Subject: New bench dispenser for the catalogue

Hello,

We sell bench equipment to small electronics and lamp workshops. Many still run glue by hand, in pairs of equal parts. We need a desktop three-axis glue dispensing robot with two tables, two valves and its own 2 litre pressure tank. Both parts get the same path. Operators load the tables by hand and must not have to reach under the head.

Each table carries 10 kg. Customers' fixtures are up to 165 mm wide and 125 mm deep, stand up to 90 mm high with the part, and are held by four M4 screws, 140 mm apart across and 100 mm fore and aft. The head carries 3 kg of tooling. Travel is 400 mm across, 300 mm fore and aft and 100 mm up and down, at 500 mm/s level and 350 mm/s vertically. A dot should return to within 0.1 mm. Tips are the usual Luer lock type.

Everything must fit on a bench 1,200 mm wide and 750 mm deep, under a shelf 850 mm up. Two people lift it into place, so 65 kg is the limit. It runs on 220 V, draws no more than 350 W, and uses shop air at 4 to 7 bar. The tank must stand 5 bar. If power or air fails, or someone hits the stop, the glue must shut off and the head must not drop. Glue will drip, and the moving parts must survive it. Operators teach paths at the machine, without a computer.

We expect 300 a year. It is a mid-priced product: cost matters, but a customer will forgive it less for wandering than for costing a little more.

We are a small machine builder working in metal. The volume won't pay for moulds, casting dies or press tools, and our fitters assemble with hand tools.

Regards,
Product manager, bench equipment

The designer's answer:

**What the brief loads**

A table with its 10 kg, saddle and guide blocks weighs about 11 kg, and the motor's rotor makes it act like 12. The vertical slide lifts about 5.2 kg, with the 3 kg counted on top of the valves, and the cross slide carries all of that plus the vertical unit, about 10 kg. Tank pressure, dripping glue and the fall of the head on a power cut are the other cases.

**Moving tables under a fixed bridge**

One choice is a bridge that travels over fixed tables. It would move columns, beam and head, about 19 kg against a table's 12, and would have to back off before either table could be loaded. I fix the bridge and give each table its own slide. At the front limit a table's rear edge is 137 mm ahead of the nozzles, so hands stay clear of them.

Two separate heads would put a second vertical unit on the beam. The parts are equal, so one head carries both valves on a crossbar. The valves are drawn 244 mm apart and slide to 220 mm, the pitch of the tables. The price is that both valves always move and dispense together.

Two litres of glue weigh 2 kg or more before any steel is added, which would use up the head's 3 kg. The tank therefore stands on the bench.

**Belts for 500 mm/s**

A ball screw of 10 mm lead would need 3,000 rpm, where a stepper has lost most of its torque. A 20-tooth pulley on a 3 mm belt moves 60 mm a turn and needs 500 rpm. All four slides use this drive, with two 12 mm profile rails and four long blocks each.

- Tables: the motor gives 100 N running, but ramps are set to 60 N to spare its bearings. On 12 kg that gives 5 m/s², so full speed comes in about 25 mm. The motor holds 2 N m, or 209 N at the belt.
- Cross slide: ramps are set to 60 N of the available 70 N, which on 10 kg gives 6 m/s². Its motor is shorter, 56 mm, because it lies inside the beam's 60 mm deep box.
- Vertical slide: lifting 5.2 kg at 3.5 m/s² takes 5.2 x 13.3 = 69 N, or about 78 N with friction and the rotor, of the available 120 N. Its weight puts 51 N x 9.55 mm = 0.49 N m on a 2 N m power-off brake.

If the whole 10 kg hung at the valves, 126 mm ahead of the cross rails, the moment would be 12.4 N m. Over rails 70 mm apart that is about 90 N a block, against ratings in kilonewtons.

Each belt strand is to be set to 60 N; the model's notes still say 90 N and must be changed. A bearing at the shaft's outer end takes about 77 N of the resulting 120 N and leaves the motor 43 N before the slide pulls, against 75 N allowed.

**A frame that locates itself**

The beam's length follows from the travel: 400 + 96 for the saddle + 2 x 30 for buffers, overrun and stops = 556 mm, in a 560 mm beam. The base takes the same width, with the columns outside it.

Two 6063 channels with 12 mm walls carry a 15.88 mm deck of 6061 plate. Only the seats of the table slides are faced. Each column bears on a bare frame side with four M8 screws and two dowels. Dowels also set the slides, tables and head plates, so a fitter needs no adjustment to get them square.

**Keeping glue off the slides**

A fixed cover runs the length of each slide and passes through its saddle, whose cheeks reach round it to carry the load. Drips land on the cover. The table slide's cover clears the saddle by about 1 mm.

**Valves, tank and failure**

Each valve has a 3 mm hardened needle that lifts 1 mm from a 1.5 mm bore. Air at 4 bar on 194 mm² of piston gives 78 N against a 33 N spring, which shuts the valve when air fails. One solenoid serves both valves.

The tank is welded 304. At 5 bar its 3 mm wall sees 0.5 x 127 / 6 = 11 MPa. The flat bottom sees far more: 1.24 x 0.5 x 63.7² / 4.76² = 111 MPa if its edge is taken as free to turn. The lid lifts with 5.9 kN, or 2 kN on each of three M8 swing bolts. A relief valve opens at 5 bar.

The stop button shuts the valves and drops the brake at once. A relay cuts the motor drivers 0.2 s later, so the motor holds the head until the brake does.

**Making 300 a year**

An extrusion die is the one tool this volume carries. Beam, columns, frame sides, front panel and the slides' beds and covers are 6063 profiles, which leaves seats, holes and openings to machine. Saddles, valve bodies and the plates that carry the head are milled 6061, the base's covers are laser-cut steel, bent where they need it, and pins, needles and the valves' other round parts are turned. Motors, rails, belts, drivers, power supply, pendant and pneumatics are bought.

**Cables and hoses**

Cables climb inside the left column to the beam. A drag chain of 35 mm bend radius takes three cables and two 4 mm air hoses to the head, each bent at 7.5 diameters or more. The 10 mm glue hose would need 75 mm by that rule, so it runs up the right column's back and hangs in a free loop.

**Assembly and service**

Deck, frame sides and front panel go together first. The two table slides, built and tensioned on the bench, drop on their dowels. Columns and beam follow, then the air box, vertical unit, chain and valves. The tray comes up from below with the electrics, which are wired through six windows in the deck before the covers close them. The same windows serve for repairs, though the power supply is held by screws from below. The cross motor is reached by a hatch and the vertical motor by taking off its hood. A table motor needs its slide lifted off the deck.

**Check against the brief**

- Fixtures: met. Tables are 188 x 140 mm with the four M4 threads. Tips stand 106 mm above the table at the top, over 90 mm of work.
- Travel of 400, 300 and 100 mm: met. With saddle and stops they need 556, 456 and 256 mm, in beds of 560, 501 and 303 mm. At the bottom the tips stop 6 mm above a bare table, so thin parts need a fixture under them.
- Payloads and speeds: to be tested. The motors' forces are enough by calculation, and their bearings carry up to 66 N of the 75 N allowed, as below.
- 0.1 mm repeat: to be tested. The motors run without encoders, so a lost step shows only at the next homing. A full step is 60 / 200 = 0.3 mm, so the drivers must run in microsteps, and the slides must home before each batch.
- Bench and shelf: met. Machine and tank take about 1,030 x 660 mm with hoses. The air fittings reach about 720 mm, and the hoses arch just over them.
- Mass: met, at an estimated 53 kg with the tank empty.
- 220 V: met. 350 W: to be tested. The 24 V loads add up to 12.8 A, or 307 W, which leaves little for the supply's own losses: at its usual 88% efficiency it draws 349 W. The drivers' current must come down to leave a margin.
- Air at 4 to 7 bar: met, by the valve force above. At 7 bar the tank's regulator still passes 4 at most.
- Tank: met on volume, 2.1 litres below the rim. 5 bar is to be tested: wall and bottom stay below 304's yield of 205 MPa by calculation, but the bolts also bend the wall at their lugs, which the sums above leave out and which must be worked out first.
- Safe failure: not met in a power cut, the rest to be tested. Spring and solenoid shut the glue off, and after the stop button the motor holds the head until the brake does. In a power cut nothing holds it for the brake's 30 ms, so it can sink 0.5 x 9.8 x 0.03² = 4 mm from rest, and about 15 mm if it was coming down at full speed, before the brake bites. Before release, a mains-failure signal must make the controller shut the valves, stop the head and drop the brake, while a capacitor keeps the controller and the vertical motor's driver live until the brake has bitten. The capacitor's size has to be worked out from what they draw, and the stop tested with the full 3 kg.
- Drips: to be tested. The covers catch them, but the gaps at the saddles are open. If glue gets in, the saddles need wipers.
- Loading clear of the head, and Luer lock tips: met.
- Teaching without a computer: met, by the pendant.
- 300 a year without moulds, casting dies or press tools: met.
- Assembly with hand tools: not met. Bearings, idler pins and the sheet parts' clinch nuts, studs and standoffs need a press, so those parts must come ready pressed, or the product manager be asked about a bench press.
- Price: not costed; to be done before release.

Three margins are thin. A loaded table hits its buffer with 0.5 x 12 x 0.5² = 1.5 J, and the buffer takes about 1.8 J. The motor's 100 N over about 2 mm can add 0.2 J, so the buffer must be tried at full speed, and enlarged if it bottoms. With a saddle near the motor, the short strand takes nine tenths of the driving force: set to 60 N, it just stays taut when pushed with 60 N, and at the motor's full 170 N it goes loose. Ramps on tables and cross slide must therefore keep to 60 N. The vertical slide hangs from its motor, so its belt only pulls. A pull of 60 N toward the motor there puts 2 x 60 + 0.8 x 60 = 168 N on the shaft and 61 N on the motor, and the vertical slide's 78 N makes that 182 N and 66 N, against 75 N allowed. Strands at 90 N and ramps of 100 N would be quicker, but would put about 260 N on the shaft and 95 N on the motor. A life test must still confirm the bearings. The model does not yet have the mains-failure signal, its capacitor or the ramp limits.

design.py (build123d, millimetres) builds the pieces and their assembly, and ends with product, the parts list, where each made piece names the folder of its shop programs. Part 1 of 4:

FILE: design.py
"""Benchtop glue dispensing robot: two Y tables, a fixed bridge with X and Z, two needle valves and a 2 L pressure tank."""
import math
from collections import defaultdict
from contextlib import contextmanager
from functools import cache

from build123d import *


UP, DOWN, LEFT, RIGHT, FRONT, BACK = (0, 0, 1), (0, 0, -1), (-1, 0, 0), (1, 0, 0), (0, -1, 0), (0, 1, 0)
SIDES = (-1, 1)
PITCH = {3: 0.5, 4: 0.7, 5: 0.8, 6: 1, 8: 1.25}  # ISO metric coarse
CLEAR = {3: 3.4, 4: 4.5, 5: 5.5, 6: 6.6, 8: 9}
COUNTERBORE = {3: 6.2, 4: 7.6, 5: 9.5, 6: 11, 8: 14}
R8, R4, TAPE_H = (9.73, 0.907), (13.16, 1.337), 2  # ISO 7-1 pipe threads 1/8 and 1/4 (diameter, pitch): taper studs, wound with PTFE tape, jam in Rp ports
SHEET, BEND_R = 1.52, 1.6
PEG_PRESS, PEG_SLIP, PEG_PILOT, PEG_SLOT, PEG_IN, PEG_OUT = 3.97, 4.03, 3.8, 6, 6, 4  # holes for the 4 mm dowels

# Base: y runs back from the deck's front edge
HALF, SEAM, REAR = 280, 12, 518.5
FOOT_H, TRAY_T, FRAME_H, DECK_T = 18, 1.9, 95.5, 15.88  # tray, frame and deck
FLOOR_Z = FOOT_H + TRAY_T
FRAME_TOP = FLOOR_Z + FRAME_H
PLATE_TOP = FRAME_TOP + DECK_T
DECK_Z = PLATE_TOP + SHEET
FRAME_X, FRAME_W, FRAME_WALL, FRAME_TOE, FRAME_RAKE = 278, 36, 12, -22, 30
NOSE_TIP, NOSE_SLOPE, NOSE_FRONT, NOSE_CREASE, NOSE_WALL, NOSE_CAP_T = -52, 40, -33, 58, 3, 3.04
NOSE_END = FRAME_X
PANEL_DOWN = 32  # from the deck's edge down the slope to the buttons
PANEL = Plane((0, -PANEL_DOWN * math.cos(math.radians(NOSE_SLOPE)), DECK_Z - PANEL_DOWN * math.sin(math.radians(NOSE_SLOPE))), RIGHT, Vector(UP).rotate(Axis.X, NOSE_SLOPE))
BUTTON_X, STOP_X = (-112, 85, 131, 236), 175
ROCKER, SOCKET, SOCKET_SCREWS = (-205, NOSE_FRONT, 38.5), (201, NOSE_FRONT, 38), 25  # DE-9
SOCKET_WALL, SOCKET_SEAT_W, SOCKET_SEAT_H = 1.5, 32.5, 14  # the DE-9's flange lies in a seat, so that a plug goes home short of the jack posts
JACK_POSTS = [(s * SOCKET_SCREWS / 2, 0) for s in SIDES]
NOSE_PORTS = ((7, 125), (-44, 88), (-27.5, 24))
NOSE_SCREWS = [(x, 21) for x in (-200, 0, 200)]
DECK_SCREWS = [(s * 256, y) for s in SIDES for y in (55, 275, 495)]
DECK_WINDOWS = [(*x, *y) for x in ((-240, -163), (-57, 57), (163, 240)) for y in ((48, 228), (272, 400))]
SHELL_SCREWS, SHELL_GAP = [(y, 42) for y in (40, 220, 400)], 0.5
STRIP_SCREWS, CORNER_SCREW = [(s * 45, y) for s in SIDES for y in (425, 505)], 32
TRAY_SCREWS = [(s * 256, y) for s in SIDES for y in (60, 240, 420)]
LIP_SCREWS = [(s * 90, -27) for s in SIDES]
REAR_SCREWS = [(s * 272, z) for s in SIDES for z in (28, 108)]
FEET = [(s * 250, y) for s in SIDES for y in (-6, 480)]
INLET, FAN, REAR_SOCKET, FAN_HOLES, INLET_HOLES, REAR_EARTH = (-195, 75), (0, 75), (205, 75), 50, 40, (-238, 50)  # on the rear cover
INLET_SCREWS = [(INLET[0] + s * INLET_HOLES / 2, INLET[1]) for s in SIDES]

# Electrics on the tray, with their terminals under the deck's windows
ACROSS = Rot(0, 0, -90)
SUPPLY, SUPPLY_HOLES = Pos(-100, 336, FLOOR_Z) * ACROSS, (50, 150)
SUPPLY_THREAD, SUPPLY_SCREW_L, SUPPLY_WASHER = 3, 6, 0.8  # an LRS-350 takes 3 mm of screw from below at most
DRIVERS = {name: Pos(x, y, FLOOR_Z) * ACROSS for name, x, y in (("y1", 176, 336), ("y2", 222, 336), ("x", 222, 162), ("z", 176, 114))}
DRIVER_HOLES, DRIVER_H = 112, 75.5
RELAY, FUSES, RELAY_HOLES, RELAY_H, FUSES_H = Pos(-201, 100, FLOOR_Z), Pos(-201, 180, FLOOR_Z), 60, 36, 22
FUSE_X = range(-20, 21, 8)
EARTH_STUDS, NOSE_EARTH = [(-231, 386), (-231, 325)], (-228, 21)
BOARD, BOARD_SIZE, BOARD_T, STANDOFF_H = Pos(0, 138, FOOT_H) * ACROSS, (180, 110), 1.6, 10
BOARD_HOLES = [(x, y) for x in (-85, 0, 85) for y in (-48, 48)]
PLUGS = {"supply": (-72, 46), "switched": (-56, 46), "y1 step": (-30, 46), "x step": (-14, 46), "y2 step": (14, 46), "z step": (30, 46), "pendant": (50, 46), "serial": (67, 46),
         "valve": (-73, -46), "brake": (-62, -46), "x home": (-45, -46), "z home": (-33, -46), "y1 home": (-21, -46), "z ready": (-10, -46), "y2 home": (13, -46),
         "button 1": (26, -46), "button 2": (38, -46), "button 3": (50, -46), "stop": (62, -46), "button 4": (74, -46)}

# Bridge
COLUMN_W, COLUMN_D, COLUMN_Y, COLUMN_WALL, COLUMN_SKIN = 32, 96, 424, 6, 4
BEAM_Z, BEAM_HALF, BEAM_BACK, BEAM_WALL = 446, 52, -64, 4
BEAM_TOP = BEAM_Z + BEAM_HALF
COLUMN_BOLTS = [(y, z) for y in (445, 499) for z in (42, 94)]
COLUMN_DOWELS, DOWEL_PRESS, DOWEL_SLIP, DOWEL_SLOT, DOWEL_IN = ((445, 68), (499, 68)), 4.97, 5.03, 7, 9.5
COLUMN_DUCT = (472, 68)
CAP_SCREWS = [(HALF + 5, COLUMN_Y + y) for y in (5, COLUMN_D - 5)]
BEAM_PORTS = [(s * 45, w) for s in SIDES for w in (-5, -50)]
BEAM_DUCT, BEAM_OUTLET, BEAM_PEG = (36, -28), -238, (-45, -58.5)
COLUMN_DUCT_D, BEAM_DUCT_D, BOX_DUCT_D, LEAD_DUCT_D = 24, 22, 12, 8
HATCH_END = 66
HATCH_SCREWS = [(u, s * 34) for u in (-22, HATCH_END + 4) for s in SIDES]

# Linear modules: u runs from the motor along the travel, v across
FLOOR, SEAT, CHANNEL, CHANNEL_FLOOR, WALL_TOP, BED_END = 8, 7, 13, 3, 19, -29.5
MOTOR_SIZE, MOTOR_HOLES, MOTOR_PILOT, MOTOR_SHAFT = 57, 47.14, 38.1, 8  # NEMA 23
MOTOR_FLANGE, MOTOR_HOLE_D, MOTOR_RELIEF, MOTOR_CORNER_R = 5, 5.1, 9.5, 4  # NEMA 23 flange with plain holes, and the corners cut away behind it
SHAFT_L, OUTBOARD_D, BRACKET_U, BRACKET_HALF, BRACKET_FOOT, ARM_HALF = 30, 16, (-29, -13), 27.5, 13.5, 10.5  # a 688 bearing carries the shaft's end
BRACKET_CLEAR = 4.8  # ISO 273 coarse holes in the bed, so that the shaft can centre the bracket
RAIL_W, RAIL_H, RAIL_PITCH, RAIL_END = 12, 8, 25, 12  # MGN12
BLOCK_L, BLOCK_W, BLOCK_H, BLOCK_HOLES, BLOCK_U = 45.4, 27, 13, 20, 23.5  # MGN12H
SADDLE_L, SADDLE_LOW, SADDLE_ROOF, SADDLE_HIGH, CHEEK_TOP = 96, SEAT + BLOCK_H, 26.5, 30.5, 36
COVER_W, COVER_T, COVER_HALF, COVER_SCREW = 31.5, 3, 40, 23
TEETH, BELT_PITCH, PULLEY_R, BELT_BACK, BELT_LOW, BELT_HIGH, FLANGE_R = 20, 3, 9.17, 10.4, 9, 24, 11  # HTD 3M
BELT_MID = (BELT_LOW + BELT_HIGH) / 2
IDLER_PAST, HOLDER_SCREW, WING_V, WING_TOP, ANCHOR_U, ANCHOR_BAR = {"Y": 42, "X": 38, "Z": 42}, 18.5, 17.5, 12, 32, 9.525
ANCHOR_L, JACK_W = 43, FLOOR + ANCHOR_BAR / 2
CLAMP_BACK, CLAMP_PLATE_T, CLAMP_CROSS, CLAMP_HANGERS = -2.7, 3.04, [(s * 5, 27) for s in SIDES], [(s * 16.5, 3) for s in SIDES]
OVERRUN, BUFFER_D, BUFFER_L, BUFFER_STUD, SIDE_V = 3, 15, 8, 6, 35
BUFFER, END_STOP, END_STOP_SCREWS, END_STOP_SEAT = (-SIDE_V, (SEAT + RAIL_H + COVER_W) / 2), (19, 15.875, 23.812), (-4.5, 4.5), 18.5
END_STOP_FOOT = 11.1
SENSOR_GAP, SENSOR_SCREWS, SENSOR_DUCT = 12, (-7, -14), (-14, 33)
X_DUCT = (SIDE_V, SEAT + 8)  # for the X sensor's lead
FLAG_T, FLAG_SCREWS = 1.21, ((20, 25), (27, 25))
CHEEK_V, Y_CHEEK_V = 48.5, 66
Y_PITCH, Y_MOTOR, Y_LENGTH, Y_PLATE_T = 220, 484, 501, 6.35
Y_BED_PORT, Y_COVER_PORT = (45, 7.5), (55, 27)
Y_HALF, Y_SOLE, Y_SCREW_SEAT = 50, 2, 1
Y_SEAT_Z = DECK_Z - Y_SOLE
Y_BED_SCREWS, Y_BED_DOWELS = [(u, s * 38) for u in (55, 170, 285, 425) for s in SIDES], ((70, -38), (412, -38))
TABLE_W, TABLE_D, TABLE_T, TABLE_GRID, GRID_W, GRID_DEPTH = 188, 140, 8, 20, 0.6, 0.3
TABLE_SCREWS = [(a * 25, s * Y_CHEEK_V) for a in SIDES for s in SIDES]
X_MOTOR, X_NOW, CARRIAGE_T = -248, -188, 12
X_MOUNTS = [(a * BLOCK_U, s * CHEEK_V) for a in SIDES for s in SIDES]
Z_HANGERS = [(a * WING_V, s * 64) for a in SIDES for s in SIDES]
Z_MOTOR, Z_LENGTH, Z_HALF, Z_PLATE_T, Z_PORT, Z_WALL_TOP = 581, 303, 49, 9.53, (44.5, 4.5), 22
TOOL_STEP, TOOL_W, TOOL_TOP, TOOL_L, TOOL_T, TOOL_SEAT = 23.5, 110, -51, 211, 8, 5.2
TOOL_LIFT = 5  # on its saddle, so that the lower buffer acts 3 mm before the tips reach a bare table
Z_MOUNTS = [(k * TOOL_STEP - TOOL_LIFT, s * CHEEK_V) for k in (-1.5, 0.5) for s in SIDES]
X_PEGS, Y_PEGS, Z_PEGS = ([(u, s * v) for s in SIDES] for u, v in ((0, CHEEK_V), (0, Y_CHEEK_V), (41, CHEEK_V)))
TOOL_PEGS = [[(u + TOOL_LIFT + rise, v) for u, v in Z_PEGS] for rise in (0, TOOL_STEP)]
X_Y = COLUMN_Y + COVER_W
Z_Y = X_Y - CHEEK_TOP - CARRIAGE_T
Z_TOP = Z_MOTOR - BED_END + Z_PLATE_T


class Module:
    """One belt-driven slide. gauge: centre to rail; home and now: the saddle's distance from the motor."""

    def __init__(self, name, fixed, moving, origin, along, out, gauge, travel, home, now):
        self.name, self.kind, self.fixed, self.moving = name, name[0].upper(), fixed, moving
        self.gauge, self.travel, self.home, self.now = gauge, travel, home, now
        self.frame = Plane(origin, along, out).location
        self.saddle = self.frame * Pos(now, 0, 0)
        self.idler = home + travel + IDLER_PAST[self.kind]
        self.middle = home + travel / 2
        count = travel // RAIL_PITCH + 4
        self.rail_holes = [(k - (count - 1) / 2) * RAIL_PITCH for k in range(count)]
        self.rail_screws = [(self.middle + a * u, s * gauge) for s in SIDES for a in SIDES for u in self.rail_holes[:count // 2:2]]
        self.stops = [self.middle + s * ((travel + SADDLE_L + END_STOP[0]) / 2 + BUFFER_L + OVERRUN) for s in SIDES]
        self.stop_screws = [(u + du, -SIDE_V) for u in self.stops for du in END_STOP_SCREWS]
        self.sensor = home - SADDLE_L / 2 - SENSOR_GAP
        self.block_screws = [(a * BLOCK_U + i * BLOCK_HOLES / 2, s * gauge + j * BLOCK_HOLES / 2) for a in SIDES for s in SIDES for i in SIDES for j in SIDES]


Y1, Y2 = (Module(f"y{k}", "frame", f"table {k}", (s * Y_PITCH / 2, Y_MOTOR, DECK_Z), FRONT, UP, 28, 300, 77, 354) for k, s in enumerate(SIDES, 1))
X = Module("x", "frame", "carriage", (X_MOTOR, X_Y, BEAM_Z), RIGHT, FRONT, 35, 400, 48, X_NOW - X_MOTOR)
Z = Module("z", "carriage", "head", (X_NOW, Z_Y, Z_MOTOR), DOWN, FRONT, 28, 100, 77, 100)
MODULES = (Y1, Y2, X, Z)
MOTOR_L, BRAKE_L, BRAKE_D = {"Y": 76, "X": 56, "Z": 76}, 38, 54
PLUG_TURN, PLUG_OUT, PLUG_UP, PLUG_IN, PLUG_L, BRAKE_PLUG = {"Y": 0, "X": 0, "Z": 90}, MOTOR_SIZE / 2 + 3, 8, 5, 10, 4  # the motors' sockets

# Motor hood and drag chain
HOOD_HALF, HOOD_D, HOOD_H, HOOD_SCREWS = 47.5, 117, 80, (15, 66, 105)  # as wide as the Z bed
CHAIN_Y, CHAIN_W, CHAIN_H, CHAIN_R, CHAIN_WALL, CHAIN_LINK = 474, 35, 21, 35, 1.5, 21
CHAIN_START, CHAIN_BEND, CHAIN_END_L, CHAIN_EAR = -161, 90, 20, 22.5
CHAIN_SOLE = 3
CHAIN_LOW = BEAM_TOP + CHAIN_SOLE + CHAIN_H / 2
CHAIN_HIGH = CHAIN_LOW + 2 * CHAIN_R
CHAIN_END = X_NOW + HOOD_HALF + SHEET + CHAIN_END_L
CHAIN_FOOT_SCREWS = ((-10, -22.5), (-10, 31))
LANES, LANE_GRIP = {"open": (-13.5, 4), "close": (-8.5, 4), "home": (-4, 3), "motor": (1.5, 4.5), "brake": (13.5, 3)}, 6  # place across the chain and diameter; each bends at 7.5 d or more
HOOD_DUCT, HOOD_DUCT_D = (-HOOD_HALF - SHEET, CHAIN_Y - Z_Y + (LANES["open"][0] + LANES["close"][0]) / 2, 10 - HOOD_H), 12  # for both air hoses
UNDER_MOTOR = Z_TOP - HOOD_H + 4  # where they cross the hood

# Glue line: soft 10 x 6.5 polyurethane hose on barbs, with worm-drive clips
GLUE_D, BARB_D, BARB_ROOT, BARB_L, CLIP_Z = 10, 7.5, 8, 24, 11
MANIFOLD_X, MANIFOLD_Y, MANIFOLD_D, MANIFOLD_H, GALLERY_Z, PORT_L = (-49, 41), 100, 25.4, 19.05, 8.5, 6.5
MANIFOLD_OUTLETS = (-41, 23)
MANIFOLD_INLET, MANIFOLD_SCREWS = sum(MANIFOLD_OUTLETS) / 2, ((-25, -8.5), (7, -8.5))
FEED, FEED_SCREW, FEED_CLIPS = (HALF + 9, COLUMN_Y + COLUMN_D + 6.5), 12, (90, 380)  # up the right column's back

# Crossbar and valves; a valve's heights count from its body's underside
BAR, BAR_L, BAR_SCREWS, VALVE_PITCH = 25, 305, 35, 244
BAR_Y = Z_Y - CHEEK_TOP - TOOL_T - BAR / 2
BAR_Z = Z_MOTOR - Z.now + TOOL_LIFT - TOOL_TOP - TOOL_L + BAR / 2
HOLDER_T, HOLDER_ARM = 12, 9
VALVE, VALVE_Z, BODY_TOP, CYLINDER_TOP, CAP_TOP = 25, 314, 71, 100, 114
VALVE_Y = BAR_Y - BAR / 2 - HOLDER_T - VALVE / 2
GLUE_PORT, GLUE_LEG, AIR_PORTS, AIR_LEG, AIR_LEAN = 20, 18, (79.5, 94.5), 7.5, 45
VALVE_SCREWS, TIE_SQUARE, CAP_SHOULDER = [(s * 9, 29) for s in SIDES], 18.6, 110
LEVELLING, KEY_W, KEY_DEPTH = 1.5, 6, 1.5
BORE, BORE_FLOOR, SPIGOT_LOW, STROKE, NEEDLE_D = 16, 76.8, 98, 1, 3
MOUTH, MOUTH_LOW = 17, 91.5  # wider than the bore, so that the piston's seal clears the upper port
PACKING_LOW, PACKING_HIGH, BUSH_LOW, BUSH_HIGH, BUSH_D = 34, 39, 67, 73, 13
PISTON_LOW, PISTON_HIGH, PISTON_BOSS = 81, 87, 95
SEAT_HEX, SEAT_LOW, SEAT_HIGH, SEAT_EDGE, SEAT_BORE, SEAT_COLLAR = 15.875, -15, 8.5, -3, 1.5, (15.5, 1)
SEAT_SEAL, SEAT_THREAD = (13, 1.15), 10
CHAMBER, PISTON_THREAD, BOSS_D, LUER_THREAD = 5.5, 6, 9, 8.5
LUER_SEAL, NEEDLE_NUT = (8.4, 0.8), 1.5
LUER_L, TIP_L = 18, 21
TIP_Z = VALVE_Z + SEAT_LOW - LUER_L - TIP_L

# Air box, from the middle of its front face's lower edge
BOX_W, BOX_D, BOX_H, BOX_Z = 81, 70, 216, 281
BOX = Pos(-HALF - COLUMN_W - BOX_W / 2, COLUMN_Y, BOX_Z)
GAUGE_Z, PURGE_Z, KNOB_Z = 159, 108, 56
BOX_OUTLETS, BOX_SPARE, BOX_INLET = ((-18, 15), (19, 15)), (-17, 15), (27, 15)
BOX_TABS = ((-31, 31), (-31, 58))
BOX_MOUNTS, BOX_DUCT = ((48, 24), (48, 184)), (48, 84)
SOLENOID_Z, SOLENOID_SCREWS = 135, ((-9.5, -15), (9.5, 15))

# Pendant
PENDANT, PENDANT_T, PENDANT_STUDS = (254, 190, DECK_Z + 0.5), 24, [(s * 12, 118) for s in SIDES]
STAND_W, STAND_T, STAND_R, STAND_SCREWS = 48, 3.04, 4, [(PENDANT[0] + s * 12, PENDANT[1] + PENDANT_T + 20) for s in SIDES]

# Tank
TANK, TANK_D, TANK_WALL, TANK_H = Pos(543, 483, 0), 133.35, 3, 175
BOTTOM_Z, BOTTOM_T, RIM_T, RIM_BORE, SEAL_GROOVE = 4, 4.76, 9.53, 105, (114, 123, 2.7)
LID_Z, LID_T, LID_R, EAR_R, EAR_W = TANK_H + RIM_T, 9.53, 73, 96, 30
LID_TOP = LID_Z + LID_T
BOLT_R, BOLT_ANGLES, PIVOT_Z, LUG_T, LUG_GAP = 82, (35, 155, 275), 135, 4.76, 9.4
RISER, VENT, RELIEF, TANK_REGULATOR_Z, DIP_D = (-32, 0), (-27, -30), (42, -12), 265, 6.35


# Sketches and features that the pieces share

def outline(*corners):
    """A face through corners (x, y) or (x, y, radius)."""
    with BuildSketch() as face:
        Polygon(*[c[:2] for c in corners], align=None)
        for x, y, radius in (c for c in corners if len(c) == 3):
            fillet(face.vertices().sort_by_distance((x, y, 0))[0], radius)
    return face.sketch


def symmetric(*half):
    """A face from the corners of its right half."""
    return outline(*half, *[(-c[0], *c[1:]) for c in reversed(half) if c[0]])


def oblong(x0, x1, y0, y1, radius=0):
    return outline(*[(x, y, radius) if radius else (x, y) for x, y in ((x0, y0), (x1, y0), (x1, y1), (x0, y1))])


def slots(centres, length, width, angle=0):
    with BuildSketch() as face:
        with Locations(*centres):
            SlotOverall(length, width, rotation=angle)
    return face.sketch


def hexagon(flats):
    with BuildSketch() as face:
        RegularPolygon(flats / 2, 6, major_radius=False)
    return face.sketch


def folded(path, t=SHEET, bend=BEND_R):
    """The section of a sheet with square bends; path is its outer face and turns left."""
    points = [Vector(p) for p in path]
    inward = [(b - a).normalized().rotate(Axis.Z, 90) * t for a, b in zip(points, points[1:])]
    inner = [p + a + b for p, a, b in zip(points, [Vector(), *inward], [*inward, Vector()])]
    edge = lambda line, radius: [(p.X, p.Y, radius) if 0 < k < len(line) - 1 else (p.X, p.Y) for k, p in enumerate(line)]
    return outline(*edge(points, bend + t), *edge(inner[::-1], bend))


def pattern(a, b=None, centre=(0, 0)):
    """The four corners of a hole pattern."""
    return [(centre[0] + i * a / 2, centre[1] + j * (b or a) / 2) for i in SIDES for j in SIDES]


def at_x(x, points):
    return [(x, y, z) for y, z in points]


def at_y(y, points):
    return [(x, y, z) for x, z in points]


def at_z(z, points):
    return [(x, y, z) for x, y in points]


def facing(points, way):
    """A place at each point, with its z along way."""
    return [Plane(p, (UP if way[1] else BACK) if way[0] else RIGHT, way).location for p in points]


def prism(sketch, start, end, plane=Plane.XY, mode=Mode.ADD):
    extrude(plane.offset(start) * sketch, end - start, dir=plane.z_dir, mode=mode)


def pocket(sketch, start, end, plane=Plane.XY):
    prism(sketch, start, end, plane, Mode.SUBTRACT)


def block(x0, x1, y0, y1, z0, z1, mode=Mode.ADD):
    with Locations(((x0 + x1) / 2, (y0 + y1) / 2, (z0 + z1) / 2)):
        Box(abs(x1 - x0), abs(y1 - y0), abs(z1 - z0), mode=mode)


def turned(*profile):
    """A solid of revolution about z through corners (r, z)."""
    revolve(Plane.XZ * outline(*profile), Axis.Z)


def pegs(points, way, d, length, mode=Mode.ADD):
    with Locations(*facing(points, way)):
        Cylinder(d / 2, length, align=(Align.CENTER, Align.CENTER, Align.MIN), mode=mode)


def holes(points, way, d, depth):
    pegs(points, way, d, depth, Mode.SUBTRACT)


def tapped(points, way, m, depth, pitch=None):
    """Blind threads, with the core hole two pitches deeper."""
    pitch = pitch or PITCH[m]
    holes(points, way, m, depth)
    holes(points, way, round(m - pitch, 1), depth + 2 * pitch)


def counterbored(points, way, m, seat, depth):
    holes(points, way, CLEAR[m], depth)
    holes(points, way, COUNTERBORE[m], seat)


def countersunk(points, way, m, depth):
    """For ISO 10642 heads."""
    holes(points, way, CLEAR[m], depth)
    lead_in(points, way, m, 0.62 * m)


def lead_in(points, way, d, size):
    with Locations(*facing(points, way)):
        Cone(d / 2 + size, d / 2, size, align=(Align.CENTER, Align.CENTER, Align.MIN), mode=Mode.SUBTRACT)


def reamed(points, way, d, depth):
    """Blind holes for the 4 mm dowels."""
    holes(points, way, d, depth + 0.3)
    holes(points, way, PEG_PILOT, depth + 1.3)
    lead_in(points, way, d, 0.3)


def hole_and_slot(points, z, way):
    """Takes two dowels that stand in a line along y: one locates and the other clocks."""
    reamed(at_z(z, points[:1]), way, PEG_SLIP, PEG_OUT)
    pocket(slots(points[1:], PEG_SLOT, PEG_SLIP + 0.02, 90), *sorted((z, z + way[2] * (PEG_OUT + 0.3))))


def spot(frame, *point):
    """A point of a frame in the product's coordinates."""
    return (frame * Pos(*point)).position


def heading(frame, way):
    return spot(frame, *way) - frame.position


# Base

def plan(frames, points):
    """Points of each frame, as seen from above."""
    return [tuple(spot(frame, x, y, 0))[:2] for frame in frames for x, y in points]


def socket_cutout(x, z, y0, y1):
    """Panel cut-out for a DE-9 socket."""
    pocket(oblong(x - 9.8, x + 9.8, z - 5.7, z + 5.7, 2.5), -y1, -y0, Plane.XZ)
    holes([(x + s * SOCKET_SCREWS / 2, y0, z) for s in SIDES], BACK, 3.4, y1 - y0)


def frame_section(side):
    web, toe = FRAME_X - FRAME_WALL, FRAME_X - FRAME_W
    low, high = FLOOR_Z + FRAME_WALL, FRAME_TOP - FRAME_WALL
    corners = [(FRAME_X, FLOOR_Z, 0.5), (FRAME_X, FRAME_TOP, 0.5), (toe, FRAME_TOP, 1), (toe, high, 1), (web, high, 3), (web, low, 3), (toe, low, 1), (toe, FLOOR_Z, 1)]
    return outline(*[(side * x, z, r) for x, z, r in corners])


def frame_side(side):
    """Channel that carries deck, column and feet"""
    own = lambda points: [p for p in points if p[0] * side > 0]
    face, inward = side * FRAME_X, (-side, 0, 0)
    with BuildPart() as part:
        prism(frame_section(side), -REAR, -FRAME_TOE, Plane.XZ)
        pocket(outline((FRAME_TOE, FLOOR_Z), (FRAME_TOE + FRAME_H * math.tan(math.radians(FRAME_RAKE)), FRAME_TOP), (FRAME_TOE, FRAME_TOP)), -HALF, HALF, Plane.YZ)
        holes(at_z(FRAME_TOP, own(DECK_SCREWS)), DOWN, 6, FRAME_WALL)
        holes(at_z(FLOOR_Z, own(TRAY_SCREWS)), UP, 4, FRAME_WALL)
        holes(at_z(FLOOR_Z, own(FEET)), UP, 8, FRAME_WALL)
        holes(at_x(face, COLUMN_BOLTS), inward, 8, FRAME_WALL)
        holes(at_x(face, COLUMN_DOWELS), inward, DOWEL_PRESS, FRAME_WALL)
        lead_in(at_x(face, COLUMN_DOWELS), inward, DOWEL_PRESS, 0.5)
        holes(at_x(face, SHELL_SCREWS), inward, 4, FRAME_WALL)
        tapped(at_y(REAR, own(REAR_SCREWS)), FRONT, 4, 10)
        if side < 0:
            holes(at_x(face, [COLUMN_DUCT]), inward, COLUMN_DUCT_D, FRAME_WALL)
    return part.part


def make_left_frame():
    return frame_side(-1)


def make_right_frame():
    return frame_side(1)


def make_deck():
    """The Y beds lie on its faced seats; the electrics are wired and changed through its windows"""
    beds = (Y1.frame, Y2.frame)
    with BuildPart() as part:
        prism(oblong(2 - FRAME_X, FRAME_X - 2, SEAM + 1.5, REAR - 1.5, 2), FRAME_TOP, PLATE_TOP)
        for window in DECK_WINDOWS:
            pocket(oblong(*window, 8), FRAME_TOP, PLATE_TOP)
        for x in (-Y_PITCH / 2, Y_PITCH / 2):
            pocket(oblong(x - 39, x + 39, Y_MOTOR - 41, REAR + 10, 4), FRAME_TOP, PLATE_TOP)  # for the motor and the sensor's lead
            block(x - Y_HALF - 1, x + Y_HALF + 1, SEAM, REAR, Y_SEAT_Z, PLATE_TOP, Mode.SUBTRACT)
        countersunk(at_z(PLATE_TOP, DECK_SCREWS), DOWN, 6, DECK_T)
        countersunk(at_z(PLATE_TOP, NOSE_SCREWS), DOWN, 4, DECK_T)
        tapped(at_z(Y_SEAT_Z, plan(beds, Y_BED_SCREWS)) + at_z(PLATE_TOP, STAND_SCREWS + STRIP_SCREWS + plan(CORNERS, CORNER_SCREWS)), DOWN, 4, 10)
        holes(at_z(Y_SEAT_Z, plan(beds, Y_BED_DOWELS)), DOWN, DOWEL_PRESS, DECK_T)
        lead_in(at_z(Y_SEAT_Z, plan(beds, Y_BED_DOWELS)), DOWN, DOWEL_PRESS, 0.5)
    return part.part


SHELL_X, SHELL_EDGE, SHELL_END = FRAME_X + SHEET, Y_PITCH / 2 + Y_HALF + SHELL_GAP, COLUMN_Y - SHELL_GAP
CORNER_W, CORNER_D = FRAME_X - SHELL_GAP - SHELL_EDGE, REAR - SHELL_GAP - COLUMN_Y
CORNERS = [Pos(s * (SHELL_EDGE + CORNER_W / 2), COLUMN_Y + CORNER_D / 2, PLATE_TOP) for s in SIDES]
CORNER_SCREWS = [(0, s * CORNER_SCREW) for s in SIDES]


def shell(side):
    """Ends short of Y bed and column, and pulls off sideways."""
    path = [(side * SHELL_X, FOOT_H), (side * SHELL_X, DECK_Z), (side * SHELL_EDGE, DECK_Z)]
    with BuildPart() as part:
        prism(folded(path[::side]), -SHELL_END, -SEAM - SHELL_GAP, Plane.XZ)
        holes(at_x(side * SHELL_X, SHELL_SCREWS), (-side, 0, 0), 5.5, SHEET)
        if side > 0:
            holes(at_z(DECK_Z, STAND_SCREWS), DOWN, 5.5, SHEET)
    return part.part


def make_left_shell():
    return shell(-1)


def make_right_shell():
    return shell(1)


def make_middle_cover():
    """Between the Y beds, over the controller."""
    half = Y_PITCH - SHELL_EDGE
    with BuildPart() as part:
        prism(oblong(-half, half, SEAM + SHELL_GAP, REAR - SHELL_GAP, 1), PLATE_TOP, DECK_Z)
        holes(at_z(DECK_Z, STRIP_SCREWS), DOWN, 5, SHEET)
    return part.part


@cache
def make_corner_cover():
    """Between Y bed and column"""
    with BuildPart() as part:
        prism(oblong(-CORNER_W / 2, CORNER_W / 2, -CORNER_D / 2, CORNER_D / 2, 1), 0, SHEET)
        holes(at_z(0, CORNER_SCREWS), UP, 5, SHEET)
    return part.part


def nose_outline(back=SEAM, low=FLOOR_Z):
    tip = DECK_Z + NOSE_TIP * math.tan(math.radians(NOSE_SLOPE))
    return outline((back, DECK_Z), (0, DECK_Z, 8), (NOSE_TIP, tip, 6), (NOSE_FRONT, NOSE_CREASE, 1), (NOSE_FRONT, low), (back, low))


def nose_section():
    """Open at the back, with a ledge under the deck and a lip for the tray."""
    with BuildSketch() as room:
        add(nose_outline(40, 0))
        offset(amount=-NOSE_WALL)
    with BuildSketch() as section:
        add(nose_outline())
        add(room.sketch, mode=Mode.SUBTRACT)
        add(outline((3, DECK_Z - 1), (3, FRAME_TOP - 6, 2), (28, FRAME_TOP - 6, 1), (28, FRAME_TOP, 1), (SEAM, FRAME_TOP), (SEAM, DECK_Z - 1)))
        add(oblong(NOSE_FRONT + 1, FRAME_TOE - 0.5, FLOOR_Z, FLOOR_Z + 7.5))
        with Locations(NOSE_PORTS[1]):
            Circle(5)
    return section.sketch


def make_nose():
    with BuildPart() as part:
        prism(nose_section(), -NOSE_END, NOSE_END, Plane.YZ)
        holes([PANEL.from_local_coords((x, 0)) for x in BUTTON_X], tuple(-PANEL.z_dir), 19.5, NOSE_WALL)
        holes([PANEL.from_local_coords((STOP_X, 0))], tuple(-PANEL.z_dir), 22.5, NOSE_WALL)
        x, y, z = ROCKER
        pocket(oblong(x - 14, x + 14, z - 11, z + 11, 2), -y - NOSE_WALL, -y, Plane.XZ)
        x, y, z = SOCKET
        socket_cutout(x, z, y, y + NOSE_WALL)
        pocket(oblong(x - SOCKET_SEAT_W / 2, x + SOCKET_SEAT_W / 2, z - SOCKET_SEAT_H / 2, z + SOCKET_SEAT_H / 2, 3), -y - NOSE_WALL, -y - SOCKET_WALL, Plane.XZ)
        holes(at_z(FRAME_TOP, [*NOSE_SCREWS, NOSE_EARTH]), DOWN, 4, 6)
        holes(at_z(FLOOR_Z, LIP_SCREWS), UP, 3, 7.5)
        for s in SIDES:
            tapped(at_x(s * NOSE_END, NOSE_PORTS), (-s, 0, 0), 3, 6)
    return part.part


def nose_cap(side):
    with BuildPart() as part:
        prism(nose_outline(low=FOOT_H), -NOSE_CAP_T / 2, NOSE_CAP_T / 2, Plane.YZ)
        countersunk(at_x(side * NOSE_CAP_T / 2, NOSE_PORTS), (-side, 0, 0), 3, NOSE_CAP_T)
    return part.part


def make_left_nose_cap():
    return nose_cap(-1)


def make_right_nose_cap():
    return nose_cap(1)


def tray_nuts():
    """Where drivers, relay and fuse block are screwed down."""
    return [p for frames, span in ((DRIVERS.values(), DRIVER_HOLES), ((RELAY, FUSES), RELAY_HOLES)) for p in plan(frames, [(s * span / 2, 0) for s in SIDES])]


BOARD_POSTS, SUPPLY_SCREWS = plan([BOARD], BOARD_HOLES), plan([SUPPLY], pattern(*SUPPLY_HOLES))


def make_tray():
    """Bottom cover, which carries the electrics"""
    half = FRAME_X - 0.5
    with BuildPart() as part:
        prism(oblong(-half, half, NOSE_FRONT, REAR - 2, 2), FOOT_H, FLOOR_Z)
        for points, d in ((TRAY_SCREWS, 5), (LIP_SCREWS, 4.2), (SUPPLY_SCREWS, 4.5), (FEET, 9), (tray_nuts(), 5.4), (BOARD_POSTS, 4.2), (EARTH_STUDS, 4)):
            holes(at_z(FLOOR_Z, points), DOWN, d, TRAY_T)
        pocket(slots([(x, 40) for x in range(-90, 91, 12)], 50, 4, 90), FOOT_H, FLOOR_Z)
    return part.part


def make_rear_cover():
    """With mains inlet, fan grille and pendant socket; its lip carries the tray's edge"""
    back = REAR + SHEET
    with BuildPart() as part:
        prism(folded([(REAR - 15, FOOT_H - SHEET), (back, FOOT_H - SHEET), (back, DECK_Z - 0.3)]), SHELL_GAP - FRAME_X, FRAME_X - SHELL_GAP, Plane.YZ)
        holes(at_y(REAR, REAR_SCREWS), BACK, 5, SHEET)
        holes(at_y(REAR, pattern(FAN_HOLES, centre=FAN)), BACK, 4.5, SHEET)
        pocket(slots([(FAN[0], FAN[1] + k * 6.5) for k in range(-3, 4)], 42, 4), -back, -REAR, Plane.XZ)
        pocket(oblong(INLET[0] - 14, INLET[0] + 14, INLET[1] - 16, INLET[1] + 16, 2), -back, -REAR, Plane.XZ)  # IEC 60320 C14
        holes(at_y(REAR, INLET_SCREWS), BACK, 4.2, SHEET)
        holes(at_y(REAR, [REAR_EARTH]), BACK, 4, SHEET)
        socket_cutout(*REAR_SOCKET, REAR, back)
    return part.part


def make_pendant_stand():
    """The pendant hangs in its two slots"""
    x, y, z = PENDANT
    face = y + PENDANT_T
    with BuildPart() as part:
        prism(folded([(face, z + 130), (face, DECK_Z), (face + 48, DECK_Z)], STAND_T, STAND_R), x - STAND_W / 2, x + STAND_W / 2, Plane.YZ)
        pocket(slots([(x + a, z + b + 12) for a, b in PENDANT_STUDS], 30, 6.4, 90), -face - STAND_T, -face, Plane.XZ)
        holes(at_z(DECK_Z, STAND_SCREWS), UP, 4.5, STAND_T)
    return part.part


# Bridge

def column_section(side):
    with BuildSketch() as section:
        add(oblong(side * FRAME_X, side * (HALF + COLUMN_W), COLUMN_Y, COLUMN_Y + COLUMN_D, 1))
        add(oblong(side * (HALF + COLUMN_WALL), side * (HALF + COLUMN_W - COLUMN_SKIN), COLUMN_Y + COLUMN_WALL, COLUMN_Y + COLUMN_D - COLUMN_WALL, 2), mode=Mode.SUBTRACT)
    return section.sketch


def on_column(points):
    """Points (v, w) of the beam's section as (y, z)."""
    return [(X_Y - w, BEAM_Z + v) for v, w in points]


def x_cover_screws(side):
    return [(side * (HALF + COLUMN_W - 8), BEAM_Z + s * COVER_SCREW) for s in SIDES]


def column(side):
    """Hollow profile that bears on the bare frame; the screws press its thick inner wall and are reached through the outer one."""
    foot, head, wall, outer = [side * x for x in (FRAME_X, HALF, HALF + COLUMN_WALL, HALF + COLUMN_W)]
    outward, inward, thick = (side, 0, 0), (-side, 0, 0), abs(wall - foot)
    with BuildPart() as part:
        prism(column_section(side), FOOT_H, BEAM_TOP)
        block(foot, head, COLUMN_Y, COLUMN_Y + COLUMN_D, BEAM_Z - BEAM_HALF, BEAM_TOP, Mode.SUBTRACT)  # the beam rests on this ledge
        pocket(slots(on_column([BEAM_PEG]), PEG_SLOT, PEG_SLIP + 0.02, 90), *sorted((head, head + side * (PEG_OUT + 0.3))), Plane.YZ)  # its dowel sets it fore and aft
        for points, m in ((COLUMN_BOLTS, 8), (on_column(BEAM_PORTS), 6)):
            holes(at_x(foot, points), outward, CLEAR[m], thick)
            holes(at_x(outer, points), inward, COUNTERBORE[m], COLUMN_SKIN)
        holes(at_x(foot, COLUMN_DOWELS[:1]), outward, DOWEL_SLIP, thick)
        lead_in(at_x(foot, COLUMN_DOWELS[:1]), outward, DOWEL_SLIP, 0.5)
        pocket(slots(COLUMN_DOWELS[1:], DOWEL_SLOT, DOWEL_SLIP + 0.03), *sorted((foot, wall)), Plane.YZ)  # the rear dowel only sets it upright
        holes(at_y(COLUMN_Y, x_cover_screws(side)), BACK, 3, COLUMN_WALL)
        tapped([(side * x, y, BEAM_TOP) for x, y in CAP_SCREWS], DOWN, 3, 6)
        if side > 0:  # the key's way to the X belt's jack screw, and threads for the glue hose's clips
            holes(at_x(head, on_column([(0, JACK_W)])), outward, 5.5, COLUMN_W)
            holes([(FEED[0] + FEED_SCREW, COLUMN_Y + COLUMN_D, z) for z in FEED_CLIPS], FRONT, 4, COLUMN_WALL)
        else:  # cable ways and the air box's threads
            for points, d in (([COLUMN_DUCT], COLUMN_DUCT_D + 0.5), (on_column([BEAM_DUCT]), BEAM_DUCT_D), (on_column([X_DUCT]), LEAD_DUCT_D)):
                holes(at_x(foot, points), outward, d, thick)
            for points, d in ((BOX_MOUNTS, 4), ([BOX_DUCT], BOX_DUCT_D + 1)):
                holes([(outer, COLUMN_Y + y, BOX_Z + z) for y, z in points], inward, d, COLUMN_SKIN)
    return part.part


def make_left_column():
    return column(-1)


def make_right_column():
    return column(1)


@cache
def make_column_cap():
    with BuildPart() as part:
        prism(oblong(0, COLUMN_W, -COLUMN_D / 2, COLUMN_D / 2, 1), 0, SHEET)
        holes([(x - HALF, y - COLUMN_Y - COLUMN_D / 2, 0) for x, y in CAP_SCREWS], UP, 3.4, SHEET)
    return part.part


# Beds, covers and saddles of the linear modules

def rail_seats(m):
    """From shoulder to outer edge; only the master rail lies against its shoulder."""
    return [(s * (m.gauge - RAIL_W / 2 - play), s * (m.gauge + 12.8)) for s, play in ((-1, 0), (1, 0.3))]


BRACKET_SCREWS, MOTOR_SCREWS = pattern(MOTOR_HOLES)[:2], pattern(MOTOR_HOLES)[2:]


def machine_bed(m):
    """Seats for rails and pulley bracket, and the holes for motor, tensioner, end stops and sensor"""
    for inner, outer in rail_seats(m):
        block(-2 * HALF, 2 * HALF, inner, outer, SEAT, FLOOR, Mode.SUBTRACT)
    block(-HALF, BRACKET_U[1] + 1, -m.gauge, m.gauge, SEAT, FLOOR, Mode.SUBTRACT)
    holes([(0, 0, FLOOR)], DOWN, MOTOR_PILOT + 0.1, FLOOR)
    holes(at_z(FLOOR, MOTOR_SCREWS), DOWN, 4, FLOOR)
    holes(at_z(SEAT, BRACKET_SCREWS), DOWN, BRACKET_CLEAR, SEAT)
    holes(at_z(SEAT, m.rail_screws + [(m.sensor + u, SIDE_V) for u in SENSOR_SCREWS]), DOWN, 3, SEAT + Y_SOLE)
    holes(at_z(FLOOR, m.stop_screws + [(m.idler + u, s * WING_V) for u in (HOLDER_SCREW, ANCHOR_U) for s in SIDES]), DOWN, 4, FLOOR + Y_SOLE)


BELT_CHANNEL = ((CHANNEL, FLOOR), (CHANNEL, CHANNEL_FLOOR))


def y_bed_section():
    return symmetric((31, 0), (31, -Y_SOLE, 0.5), (Y_HALF, -Y_SOLE, 0.5), (Y_HALF, 10, 1), (56, 12, 1), (56, 14.5, 1), (42.5, 14.5, 0.5), (42.5, FLOOR, 1.5), *BELT_CHANNEL)


@cache
def make_y_bed():
    """Its two soles lie on the bare deck, where two dowels set it square to the beam."""
    with BuildPart() as part:
        prism(y_bed_section(), BED_END, BED_END + Y_LENGTH, Plane.YZ)
        machine_bed(Y1)
        counterbored(at_z(FLOOR + 1, Y_BED_SCREWS), DOWN, 4, FLOOR + 1 - Y_SCREW_SEAT, FLOOR + 1 + Y_SOLE)
        holes(at_z(-Y_SOLE, Y_BED_DOWELS[:1]), UP, DOWEL_SLIP, SEAT + Y_SOLE)
        pocket(slots(Y_BED_DOWELS[1:], DOWEL_SLOT, DOWEL_SLIP + 0.03), -Y_SOLE, SEAT)
        holes(at_z(-Y_SOLE, [SENSOR_DUCT]), UP, LEAD_DUCT_D, SEAT + Y_SOLE)
        for u, way in ((BED_END, RIGHT), (BED_END + Y_LENGTH, LEFT)):
            tapped([(u, s * Y_BED_PORT[0], Y_BED_PORT[1]) for s in SIDES], way, 4, 9.5)
    return part.part


def y_cover_section():
    return symmetric((60, COVER_W + 2, 4), (60, 23, 1), (50.5, 23, 3), (50.5, COVER_W, 1))


@cache
def make_y_cover():
    with BuildPart() as part:
        prism(y_cover_section(), BED_END, BED_END + Y_LENGTH, Plane.YZ)
        for u, way in ((BED_END, RIGHT), (BED_END + Y_LENGTH, LEFT)):
            tapped([(u, s * Y_COVER_PORT[0], Y_COVER_PORT[1]) for s in SIDES], way, 4, 9.5)
    return part.part


Y_PLATE_SCREWS, Y_PLATE_SEAT = [(s * v, w) for s in SIDES for v, w in (Y_BED_PORT, Y_COVER_PORT)], 4


@cache
def make_y_end_plate():
    with BuildPart() as part:
        prism(symmetric((Y_HALF, 0.3), (Y_HALF, 10, 2), (60, 14, 3), (60, 32, 3)), 0, Y_PLATE_T)
        counterbored(at_z(Y_PLATE_T, Y_PLATE_SCREWS), DOWN, 4, Y_PLATE_SEAT, Y_PLATE_T)
    return part.part


def beam_section():
    """A channel for the rails in front of a closed box for motor and cables."""
    inside, back = BEAM_HALF - BEAM_WALL, BEAM_BACK + BEAM_WALL
    with BuildSketch() as section:
        add(symmetric((BEAM_HALF, BEAM_BACK, 2), (BEAM_HALF, WALL_TOP, 1), (BEAM_HALF - 2.8, WALL_TOP, 1), (BEAM_HALF - 2.8, FLOOR, 1), *BELT_CHANNEL))
        add(symmetric((39, back, 1), (39, -43, 3), (inside, -43, 2), (inside, -12, 2), (39, -12, 3), (39, 0, 1)), mode=Mode.SUBTRACT)
    return section.sketch


def make_beam():
    left, right = -HALF - X_MOTOR, HALF - X_MOTOR
    with BuildPart() as part:
        prism(beam_section(), left, right, Plane.YZ)
        machine_bed(X)
        pocket(oblong(left - 10, HATCH_END, -30, 30, 4), BEAM_BACK, BEAM_BACK + BEAM_WALL)  # the way to the motor and its plug
        holes(at_z(BEAM_BACK, HATCH_SCREWS), UP, 3, BEAM_WALL)
        holes([(BEAM_OUTLET - X_MOTOR, BEAM_HALF, BEAM_DUCT[1])], FRONT, BEAM_DUCT_D, BEAM_WALL)
        tapped([(CHAIN_START + x - X_MOTOR, BEAM_HALF, X_Y - CHAIN_Y - y) for x, y in CHAIN_FOOT_SCREWS], FRONT, 3, 6)
        for u, way in ((left, RIGHT), (right, LEFT)):
            tapped(at_x(u, BEAM_PORTS), way, 6, 12)
            holes(at_x(u, [BEAM_PEG]), way, PEG_PRESS, PEG_IN + 1)
            lead_in(at_x(u, [BEAM_PEG]), way, PEG_PRESS, 0.3)
    return part.part


def make_motor_hatch():
    """Closes the beam behind the X motor"""
    with BuildPart() as part:
        prism(oblong(-31.5, HATCH_END + 10, -40, 40, 2), 0, SHEET)
        holes(at_z(0, HATCH_SCREWS), UP, 3.4, SHEET)
        pocket(slots([(0, 9 * k) for k in range(-2, 3)], 44, 4), 0, SHEET)
    return part.part


def cover_section():
    """Strip with rounded shoulders, for X and Z."""
    return symmetric((COVER_HALF, 0), (COVER_HALF, 1.2, 0.5), (COVER_HALF - 6, COVER_T, 15))


def make_x_cover():
    with BuildPart() as part:
        prism(cover_section(), -HALF - COLUMN_W, HALF + COLUMN_W, Plane.YZ)
        countersunk([(x, z - BEAM_Z, COVER_T) for s in SIDES for x, z in x_cover_screws(s)], DOWN, 3, COVER_T)
    return part.part


def z_bed_section():
    return symmetric((Z_HALF, 0, 1), (Z_HALF, Z_WALL_TOP, 1), (Z_HALF - 4, Z_WALL_TOP, 0.5), (Z_HALF - 4, FLOOR, 2), *BELT_CHANNEL)


Z_PORTS = [(s * Z_PORT[0], Z_PORT[1]) for s in SIDES]
Z_BED_PEGS = [(Z_MOTOR - BEAM_Z - z, x) for x, z in X_PEGS]
Z_COVER_SCREWS = [(u, s * COVER_SCREW) for u in (BED_END - Z_PLATE_T / 2, BED_END + Z_LENGTH + Z_PLATE_T / 2) for s in SIDES]


def make_z_bed():
    with BuildPart() as part:
        prism(z_bed_section(), BED_END, BED_END + Z_LENGTH, Plane.YZ)
        machine_bed(Z)
        holes(at_z(0, [SENSOR_DUCT]), UP, LEAD_DUCT_D, FLOOR)
        holes([(Z_MOTOR - BEAM_Z - z, x, 0) for x, z in Z_HANGERS], UP, 5, FLOOR)
        holes(at_z(0, Z_BED_PEGS[:1]), UP, PEG_SLIP, CHANNEL_FLOOR)
        pocket(slots(Z_BED_PEGS[1:], PEG_SLOT, PEG_SLIP + 0.02), 0, CHANNEL_FLOOR)
        tapped(at_x(BED_END, Z_PORTS), RIGHT, 3, 7.5)
        tapped(at_x(BED_END + Z_LENGTH, Z_PORTS), LEFT, 3, 7.5)
    return part.part


def make_z_cover():
    with BuildPart() as part:
        prism(cover_section(), BED_END - Z_PLATE_T, BED_END + Z_LENGTH + Z_PLATE_T, Plane.YZ)
        countersunk(at_z(COVER_T, Z_COVER_SCREWS), DOWN, 3, COVER_T)
    return part.part

def z_end_plate(*tail):
    """Lies in the bed's section (v, w), with its outer face up."""
    prism(symmetric(*tail, (Z_HALF, 0, 1), (Z_HALF, COVER_W, 4)), 0, Z_PLATE_T)
    countersunk(at_z(Z_PLATE_T, Z_PORTS), DOWN, 3, Z_PLATE_T)
    tapped([(s * COVER_SCREW, COVER_W, Z_PLATE_T / 2) for s in SIDES], FRONT, 3, 6)


def make_z_bottom_plate():
    with BuildPart() as part:
        z_end_plate()
    return part.part


def make_z_top_plate():
    """Runs back over the motor as the hood's roof"""
    with BuildPart() as part:
        z_end_plate((HOOD_HALF, 0.5 - HOOD_D, 3), (HOOD_HALF, 0))
        for s in SIDES:
            tapped([(s * HOOD_HALF, -y, Z_PLATE_T / 2) for y in HOOD_SCREWS], (-s, 0, 0), 3, 6)
        holes([(-x, -MANIFOLD_Y - y, 0) for x, y in MANIFOLD_SCREWS], UP, 3, Z_PLATE_T)
    return part.part


def saddle(m, mounts, *half):
    """Lies on four blocks and bridges the belt; its cheeks reach round the cover."""
    with BuildPart() as part:
        prism(symmetric((CHANNEL + 1, SADDLE_ROOF), (CHANNEL + 1, SADDLE_LOW), *half), -SADDLE_L / 2, SADDLE_L / 2, Plane.YZ)
        pocket(oblong(-11.5, 11.5, CLAMP_BACK - 4, CHANNEL + 1, 2), SADDLE_LOW, SADDLE_HIGH)
        counterbored(at_z(CHEEK_TOP, m.block_screws), DOWN, 3, CHEEK_TOP - SADDLE_LOW - 5, CHEEK_TOP - SADDLE_LOW)
        countersunk(at_z(SADDLE_HIGH, CLAMP_HANGERS), DOWN, 3, SADDLE_HIGH - SADDLE_ROOF)
        tapped(at_z(CHEEK_TOP, mounts), DOWN, 5, CHEEK_TOP if m is Z else 11)
        tapped(at_x(-SADDLE_L / 2, FLAG_SCREWS), RIGHT, 3, 6)
        for s in SIDES:
            tapped(at_x(s * SADDLE_L / 2, [BUFFER]), (-s, 0, 0), 4, BUFFER_STUD + 1.5)
        pocket(oblong(23, SADDLE_L, -FORK_HALF - 3, FORK_HALF + 3, 6), SADDLE_LOW, SADDLE_HIGH)  # clears the idler's fork
        if m is X:
            pocket(oblong(-SADDLE_L, -31, -ARM_HALF - 1, ARM_HALF + 1, 6), SADDLE_LOW, SADDLE_HIGH)  # clears the pulley bracket
            hole_and_slot(X_PEGS, CHEEK_TOP, DOWN)
        else:
            reamed(at_z(CHEEK_TOP, Z_PEGS if m is Z else Y_PEGS), DOWN, PEG_PRESS, PEG_IN)
    return part.part


def cheeks(gap):
    """gap: between cheek and cover."""
    return (TOOL_W / 2, CHEEK_TOP), (COVER_HALF + gap, CHEEK_TOP), (COVER_HALF + gap, SADDLE_HIGH)


def make_x_saddle():
    return saddle(X, X_MOUNTS, (TOOL_W / 2, SADDLE_LOW), *cheeks(1))


def make_z_saddle():
    return saddle(Z, Z_MOUNTS, (Z_HALF - 5, SADDLE_LOW), (Z_HALF - 5, Z_WALL_TOP + 0.8), (TOOL_W / 2, Z_WALL_TOP + 0.8), *cheeks(1.5))


@cache
def make_y_saddle():
    return saddle(Y1, TABLE_SCREWS, (43, SADDLE_LOW), (43, 15.5), (Y_CHEEK_V + 5, 15.5), (Y_CHEEK_V + 5, CHEEK_TOP), (Y_CHEEK_V - 5, CHEEK_TOP), (Y_CHEEK_V - 5, 22), (49, 22), (49, SADDLE_HIGH))


GRID_U, GRID_V = [TABLE_GRID * k for k in range(-3, 4)], [TABLE_GRID * k for k in range(-4, 5)]


@cache
def make_table():
    """Work is laid out by the engraved grid."""
    vee = lambda at: outline((at - GRID_W / 2, TABLE_T), (at, TABLE_T - GRID_DEPTH), (at + GRID_W / 2, TABLE_T))
    with BuildPart() as part:
        prism(oblong(-TABLE_D / 2, TABLE_D / 2, -TABLE_W / 2, TABLE_W / 2, 2), 0, TABLE_T)
        for lines, plane in ((GRID_U, Plane.XZ), (GRID_V, Plane.YZ)):
            for at in lines:
                pocket(vee(at), -TABLE_W, TABLE_W, plane)
        counterbored(at_z(TABLE_T, TABLE_SCREWS), DOWN, 5, TOOL_SEAT, TABLE_T)
        hole_and_slot(Y_PEGS, 0, UP)
        holes(at_z(0, pattern(5 * TABLE_GRID, 7 * TABLE_GRID)), UP, 4, TABLE_T)  # fixture threads
    return part.part


def make_carriage_plate():
    """Joins the X saddle to the back of the Z bed; its two dowels stand out into both"""
    with BuildPart() as part:
        prism(oblong(-36, 36, -72, 72, 4), 0, CARRIAGE_T)
        counterbored(at_z(CARRIAGE_T, X_MOUNTS), DOWN, 5, TOOL_SEAT, CARRIAGE_T)
        holes(at_z(0, Z_HANGERS), UP, 5.5, CARRIAGE_T)
        holes(at_z(0, X_PEGS), UP, PEG_PRESS, CARRIAGE_T)
        lead_in(at_z(CARRIAGE_T, X_PEGS), DOWN, PEG_PRESS, 0.3)
    return part.part


def make_tool_plate():
    """Drilled for several kinds of valve holder; the second row of counterbores hangs it one step higher."""
    pairs = lambda rows, v: [(u, s * v) for u in rows for s in SIDES]
    with BuildPart() as part:
        prism(oblong(TOOL_TOP, TOOL_TOP + TOOL_L, -TOOL_W / 2, TOOL_W / 2, 2), 0, TOOL_T)
        counterbored(at_z(TOOL_T, pairs([k * TOOL_STEP for k in (-1.5, -0.5, 0.5, 1.5)], CHEEK_V)), DOWN, 5, TOOL_SEAT, TOOL_T)
        counterbored(at_z(0, pairs([TOOL_TOP + TOOL_L - BAR / 2], BAR_SCREWS)), UP, 5, TOOL_SEAT, TOOL_T)
        upper = [(k * TOOL_STEP + 1, v) for k in range(-2, 2) for v in (-22, CHEEK_V)]
        holes(at_z(0, upper + pairs((59, 91, 123), 35) + pairs((71, 112), 32.5) + pairs((122, 132), 10) + pairs((122, 132), 20)), UP, 5, TOOL_T)
        holes(at_z(0, [(-33, -37), (-33, -24), (122, -51), (132, -51)]), UP, 3, TOOL_T)
        for row in TOOL_PEGS:
            hole_and_slot(row, 0, UP)  # one pair for each height
    return part.part


# Belt drive parts, the same on all four slides

CLAMP_HALF, CLAMP_GROOVES, GROOVE_W, GROOVE_DEPTH, GROOVE_TOP = 21, [BELT_PITCH * k for k in range(-6, 7)], 1.7, 1.2, BELT_HIGH + 0.2


@cache
def make_belt_clamp():
    """Its grooves take six teeth of each belt end; the heel above them seats the plate."""
    with BuildPart() as part:
        prism(symmetric((CLAMP_HALF, BELT_LOW), (CLAMP_HALF, SADDLE_ROOF), (8, SADDLE_ROOF, 3.3), (8, SADDLE_HIGH)), -BELT_BACK, -CLAMP_BACK, Plane.XZ)
        block(-CLAMP_HALF, CLAMP_HALF, PULLEY_R, BELT_BACK, BELT_LOW, BELT_HIGH + 0.3, Mode.SUBTRACT)
        pocket(slots([(u, GROOVE_TOP - 10) for u in CLAMP_GROOVES], 20, GROOVE_W, 90), -PULLEY_R, GROOVE_DEPTH - PULLEY_R, Plane.XZ)
        holes(at_y(CLAMP_BACK, CLAMP_CROSS), BACK, 3.4, BELT_BACK - CLAMP_BACK)
        tapped(at_z(SADDLE_ROOF, CLAMP_HANGERS), DOWN, 3, 7)
    return part.part


@cache
def make_clamp_plate():
    with BuildPart() as part:
        prism(symmetric((CLAMP_HALF, BELT_LOW, 1), (CLAMP_HALF, SADDLE_ROOF - 0.7, 1), (9.5, SADDLE_ROOF - 0.7, 1), (9.5, SADDLE_HIGH, 1)), -BELT_BACK - CLAMP_PLATE_T, -BELT_BACK, Plane.XZ)
        holes(at_y(BELT_BACK, CLAMP_CROSS), BACK, 3, CLAMP_PLATE_T)
    return part.part


BEARING_D, BEARING_BORE, BEARING_W, BEARINGS = 11, 5, 5, (8, 19)  # 685
IDLER_LOW, IDLER_HIGH, TONGUE_LOW, FORK_LOW, FORK_HALF = 7.5, 25.5, 3.2, 26, 8
IDLER_GROOVE, IDLER_GROOVE_DEPTH = 2.2, 1.2  # clears an HTD 3M tooth with its root fillets
IDLER_RIM = ((FLANGE_R, IDLER_LOW), (FLANGE_R, BELT_LOW - 0.5), (PULLEY_R, BELT_LOW - 0.5), (PULLEY_R, BELT_HIGH + 0.5), (FLANGE_R, BELT_HIGH + 0.5), (FLANGE_R, IDLER_HIGH))
PIN_SEAT, PIN_PRESS, PIN_D, PIN_GUIDE, IDLER_BORE, IDLER_SEAT = PEG_PRESS, 4, BEARING_BORE - 0.01, 6, 9, BEARING_D - 0.01
PIN_LOW, PIN_STEP, PIN_HIGH, PIN_HEAD = TONGUE_LOW + 0.1, BEARINGS[1] + BEARING_W + 0.2, SADDLE_HIGH + 0.3, PIN_GUIDE - 0.03
PIN_RIM = ((PIN_PRESS / 2 - 0.2, PIN_LOW), (PIN_PRESS / 2, PIN_LOW + 0.4), (PIN_PRESS / 2, SEAT), (PIN_D / 2 - 0.1, SEAT), (PIN_D / 2, SEAT + 0.3), (PIN_D / 2, PIN_STEP),
           (PIN_HEAD / 2 - 0.1, PIN_STEP), (PIN_HEAD / 2, PIN_STEP + 0.5), (PIN_HEAD / 2, PIN_HIGH))
OUTBOARD_SEAT, ARM_TOP = OUTBOARD_D - 0.01, FORK_LOW + BEARING_W


@cache
def make_pulley_bracket():
    """Its bearing takes 115 of the belt's 180 N off the motor. The shaft centres it, and it is screwed down before the belt is tensioned."""
    back, front = BRACKET_U
    with BuildPart() as part:
        block(back, front, -BRACKET_HALF, BRACKET_HALF, SEAT, BRACKET_FOOT)
        block(back, front, -ARM_HALF, ARM_HALF, BRACKET_FOOT, FORK_LOW)
        prism(outline((back, -ARM_HALF), (ARM_HALF, -ARM_HALF, 7), (ARM_HALF, ARM_HALF, 7), (back, ARM_HALF)), FORK_LOW, ARM_TOP)
        holes([(0, 0, ARM_TOP)], DOWN, OUTBOARD_SEAT, BEARING_W)
        lead_in([(0, 0, ARM_TOP)], DOWN, OUTBOARD_SEAT, 0.3)
        holes(at_z(SEAT, BRACKET_SCREWS), UP, 4, BRACKET_FOOT - SEAT)
    return part.part
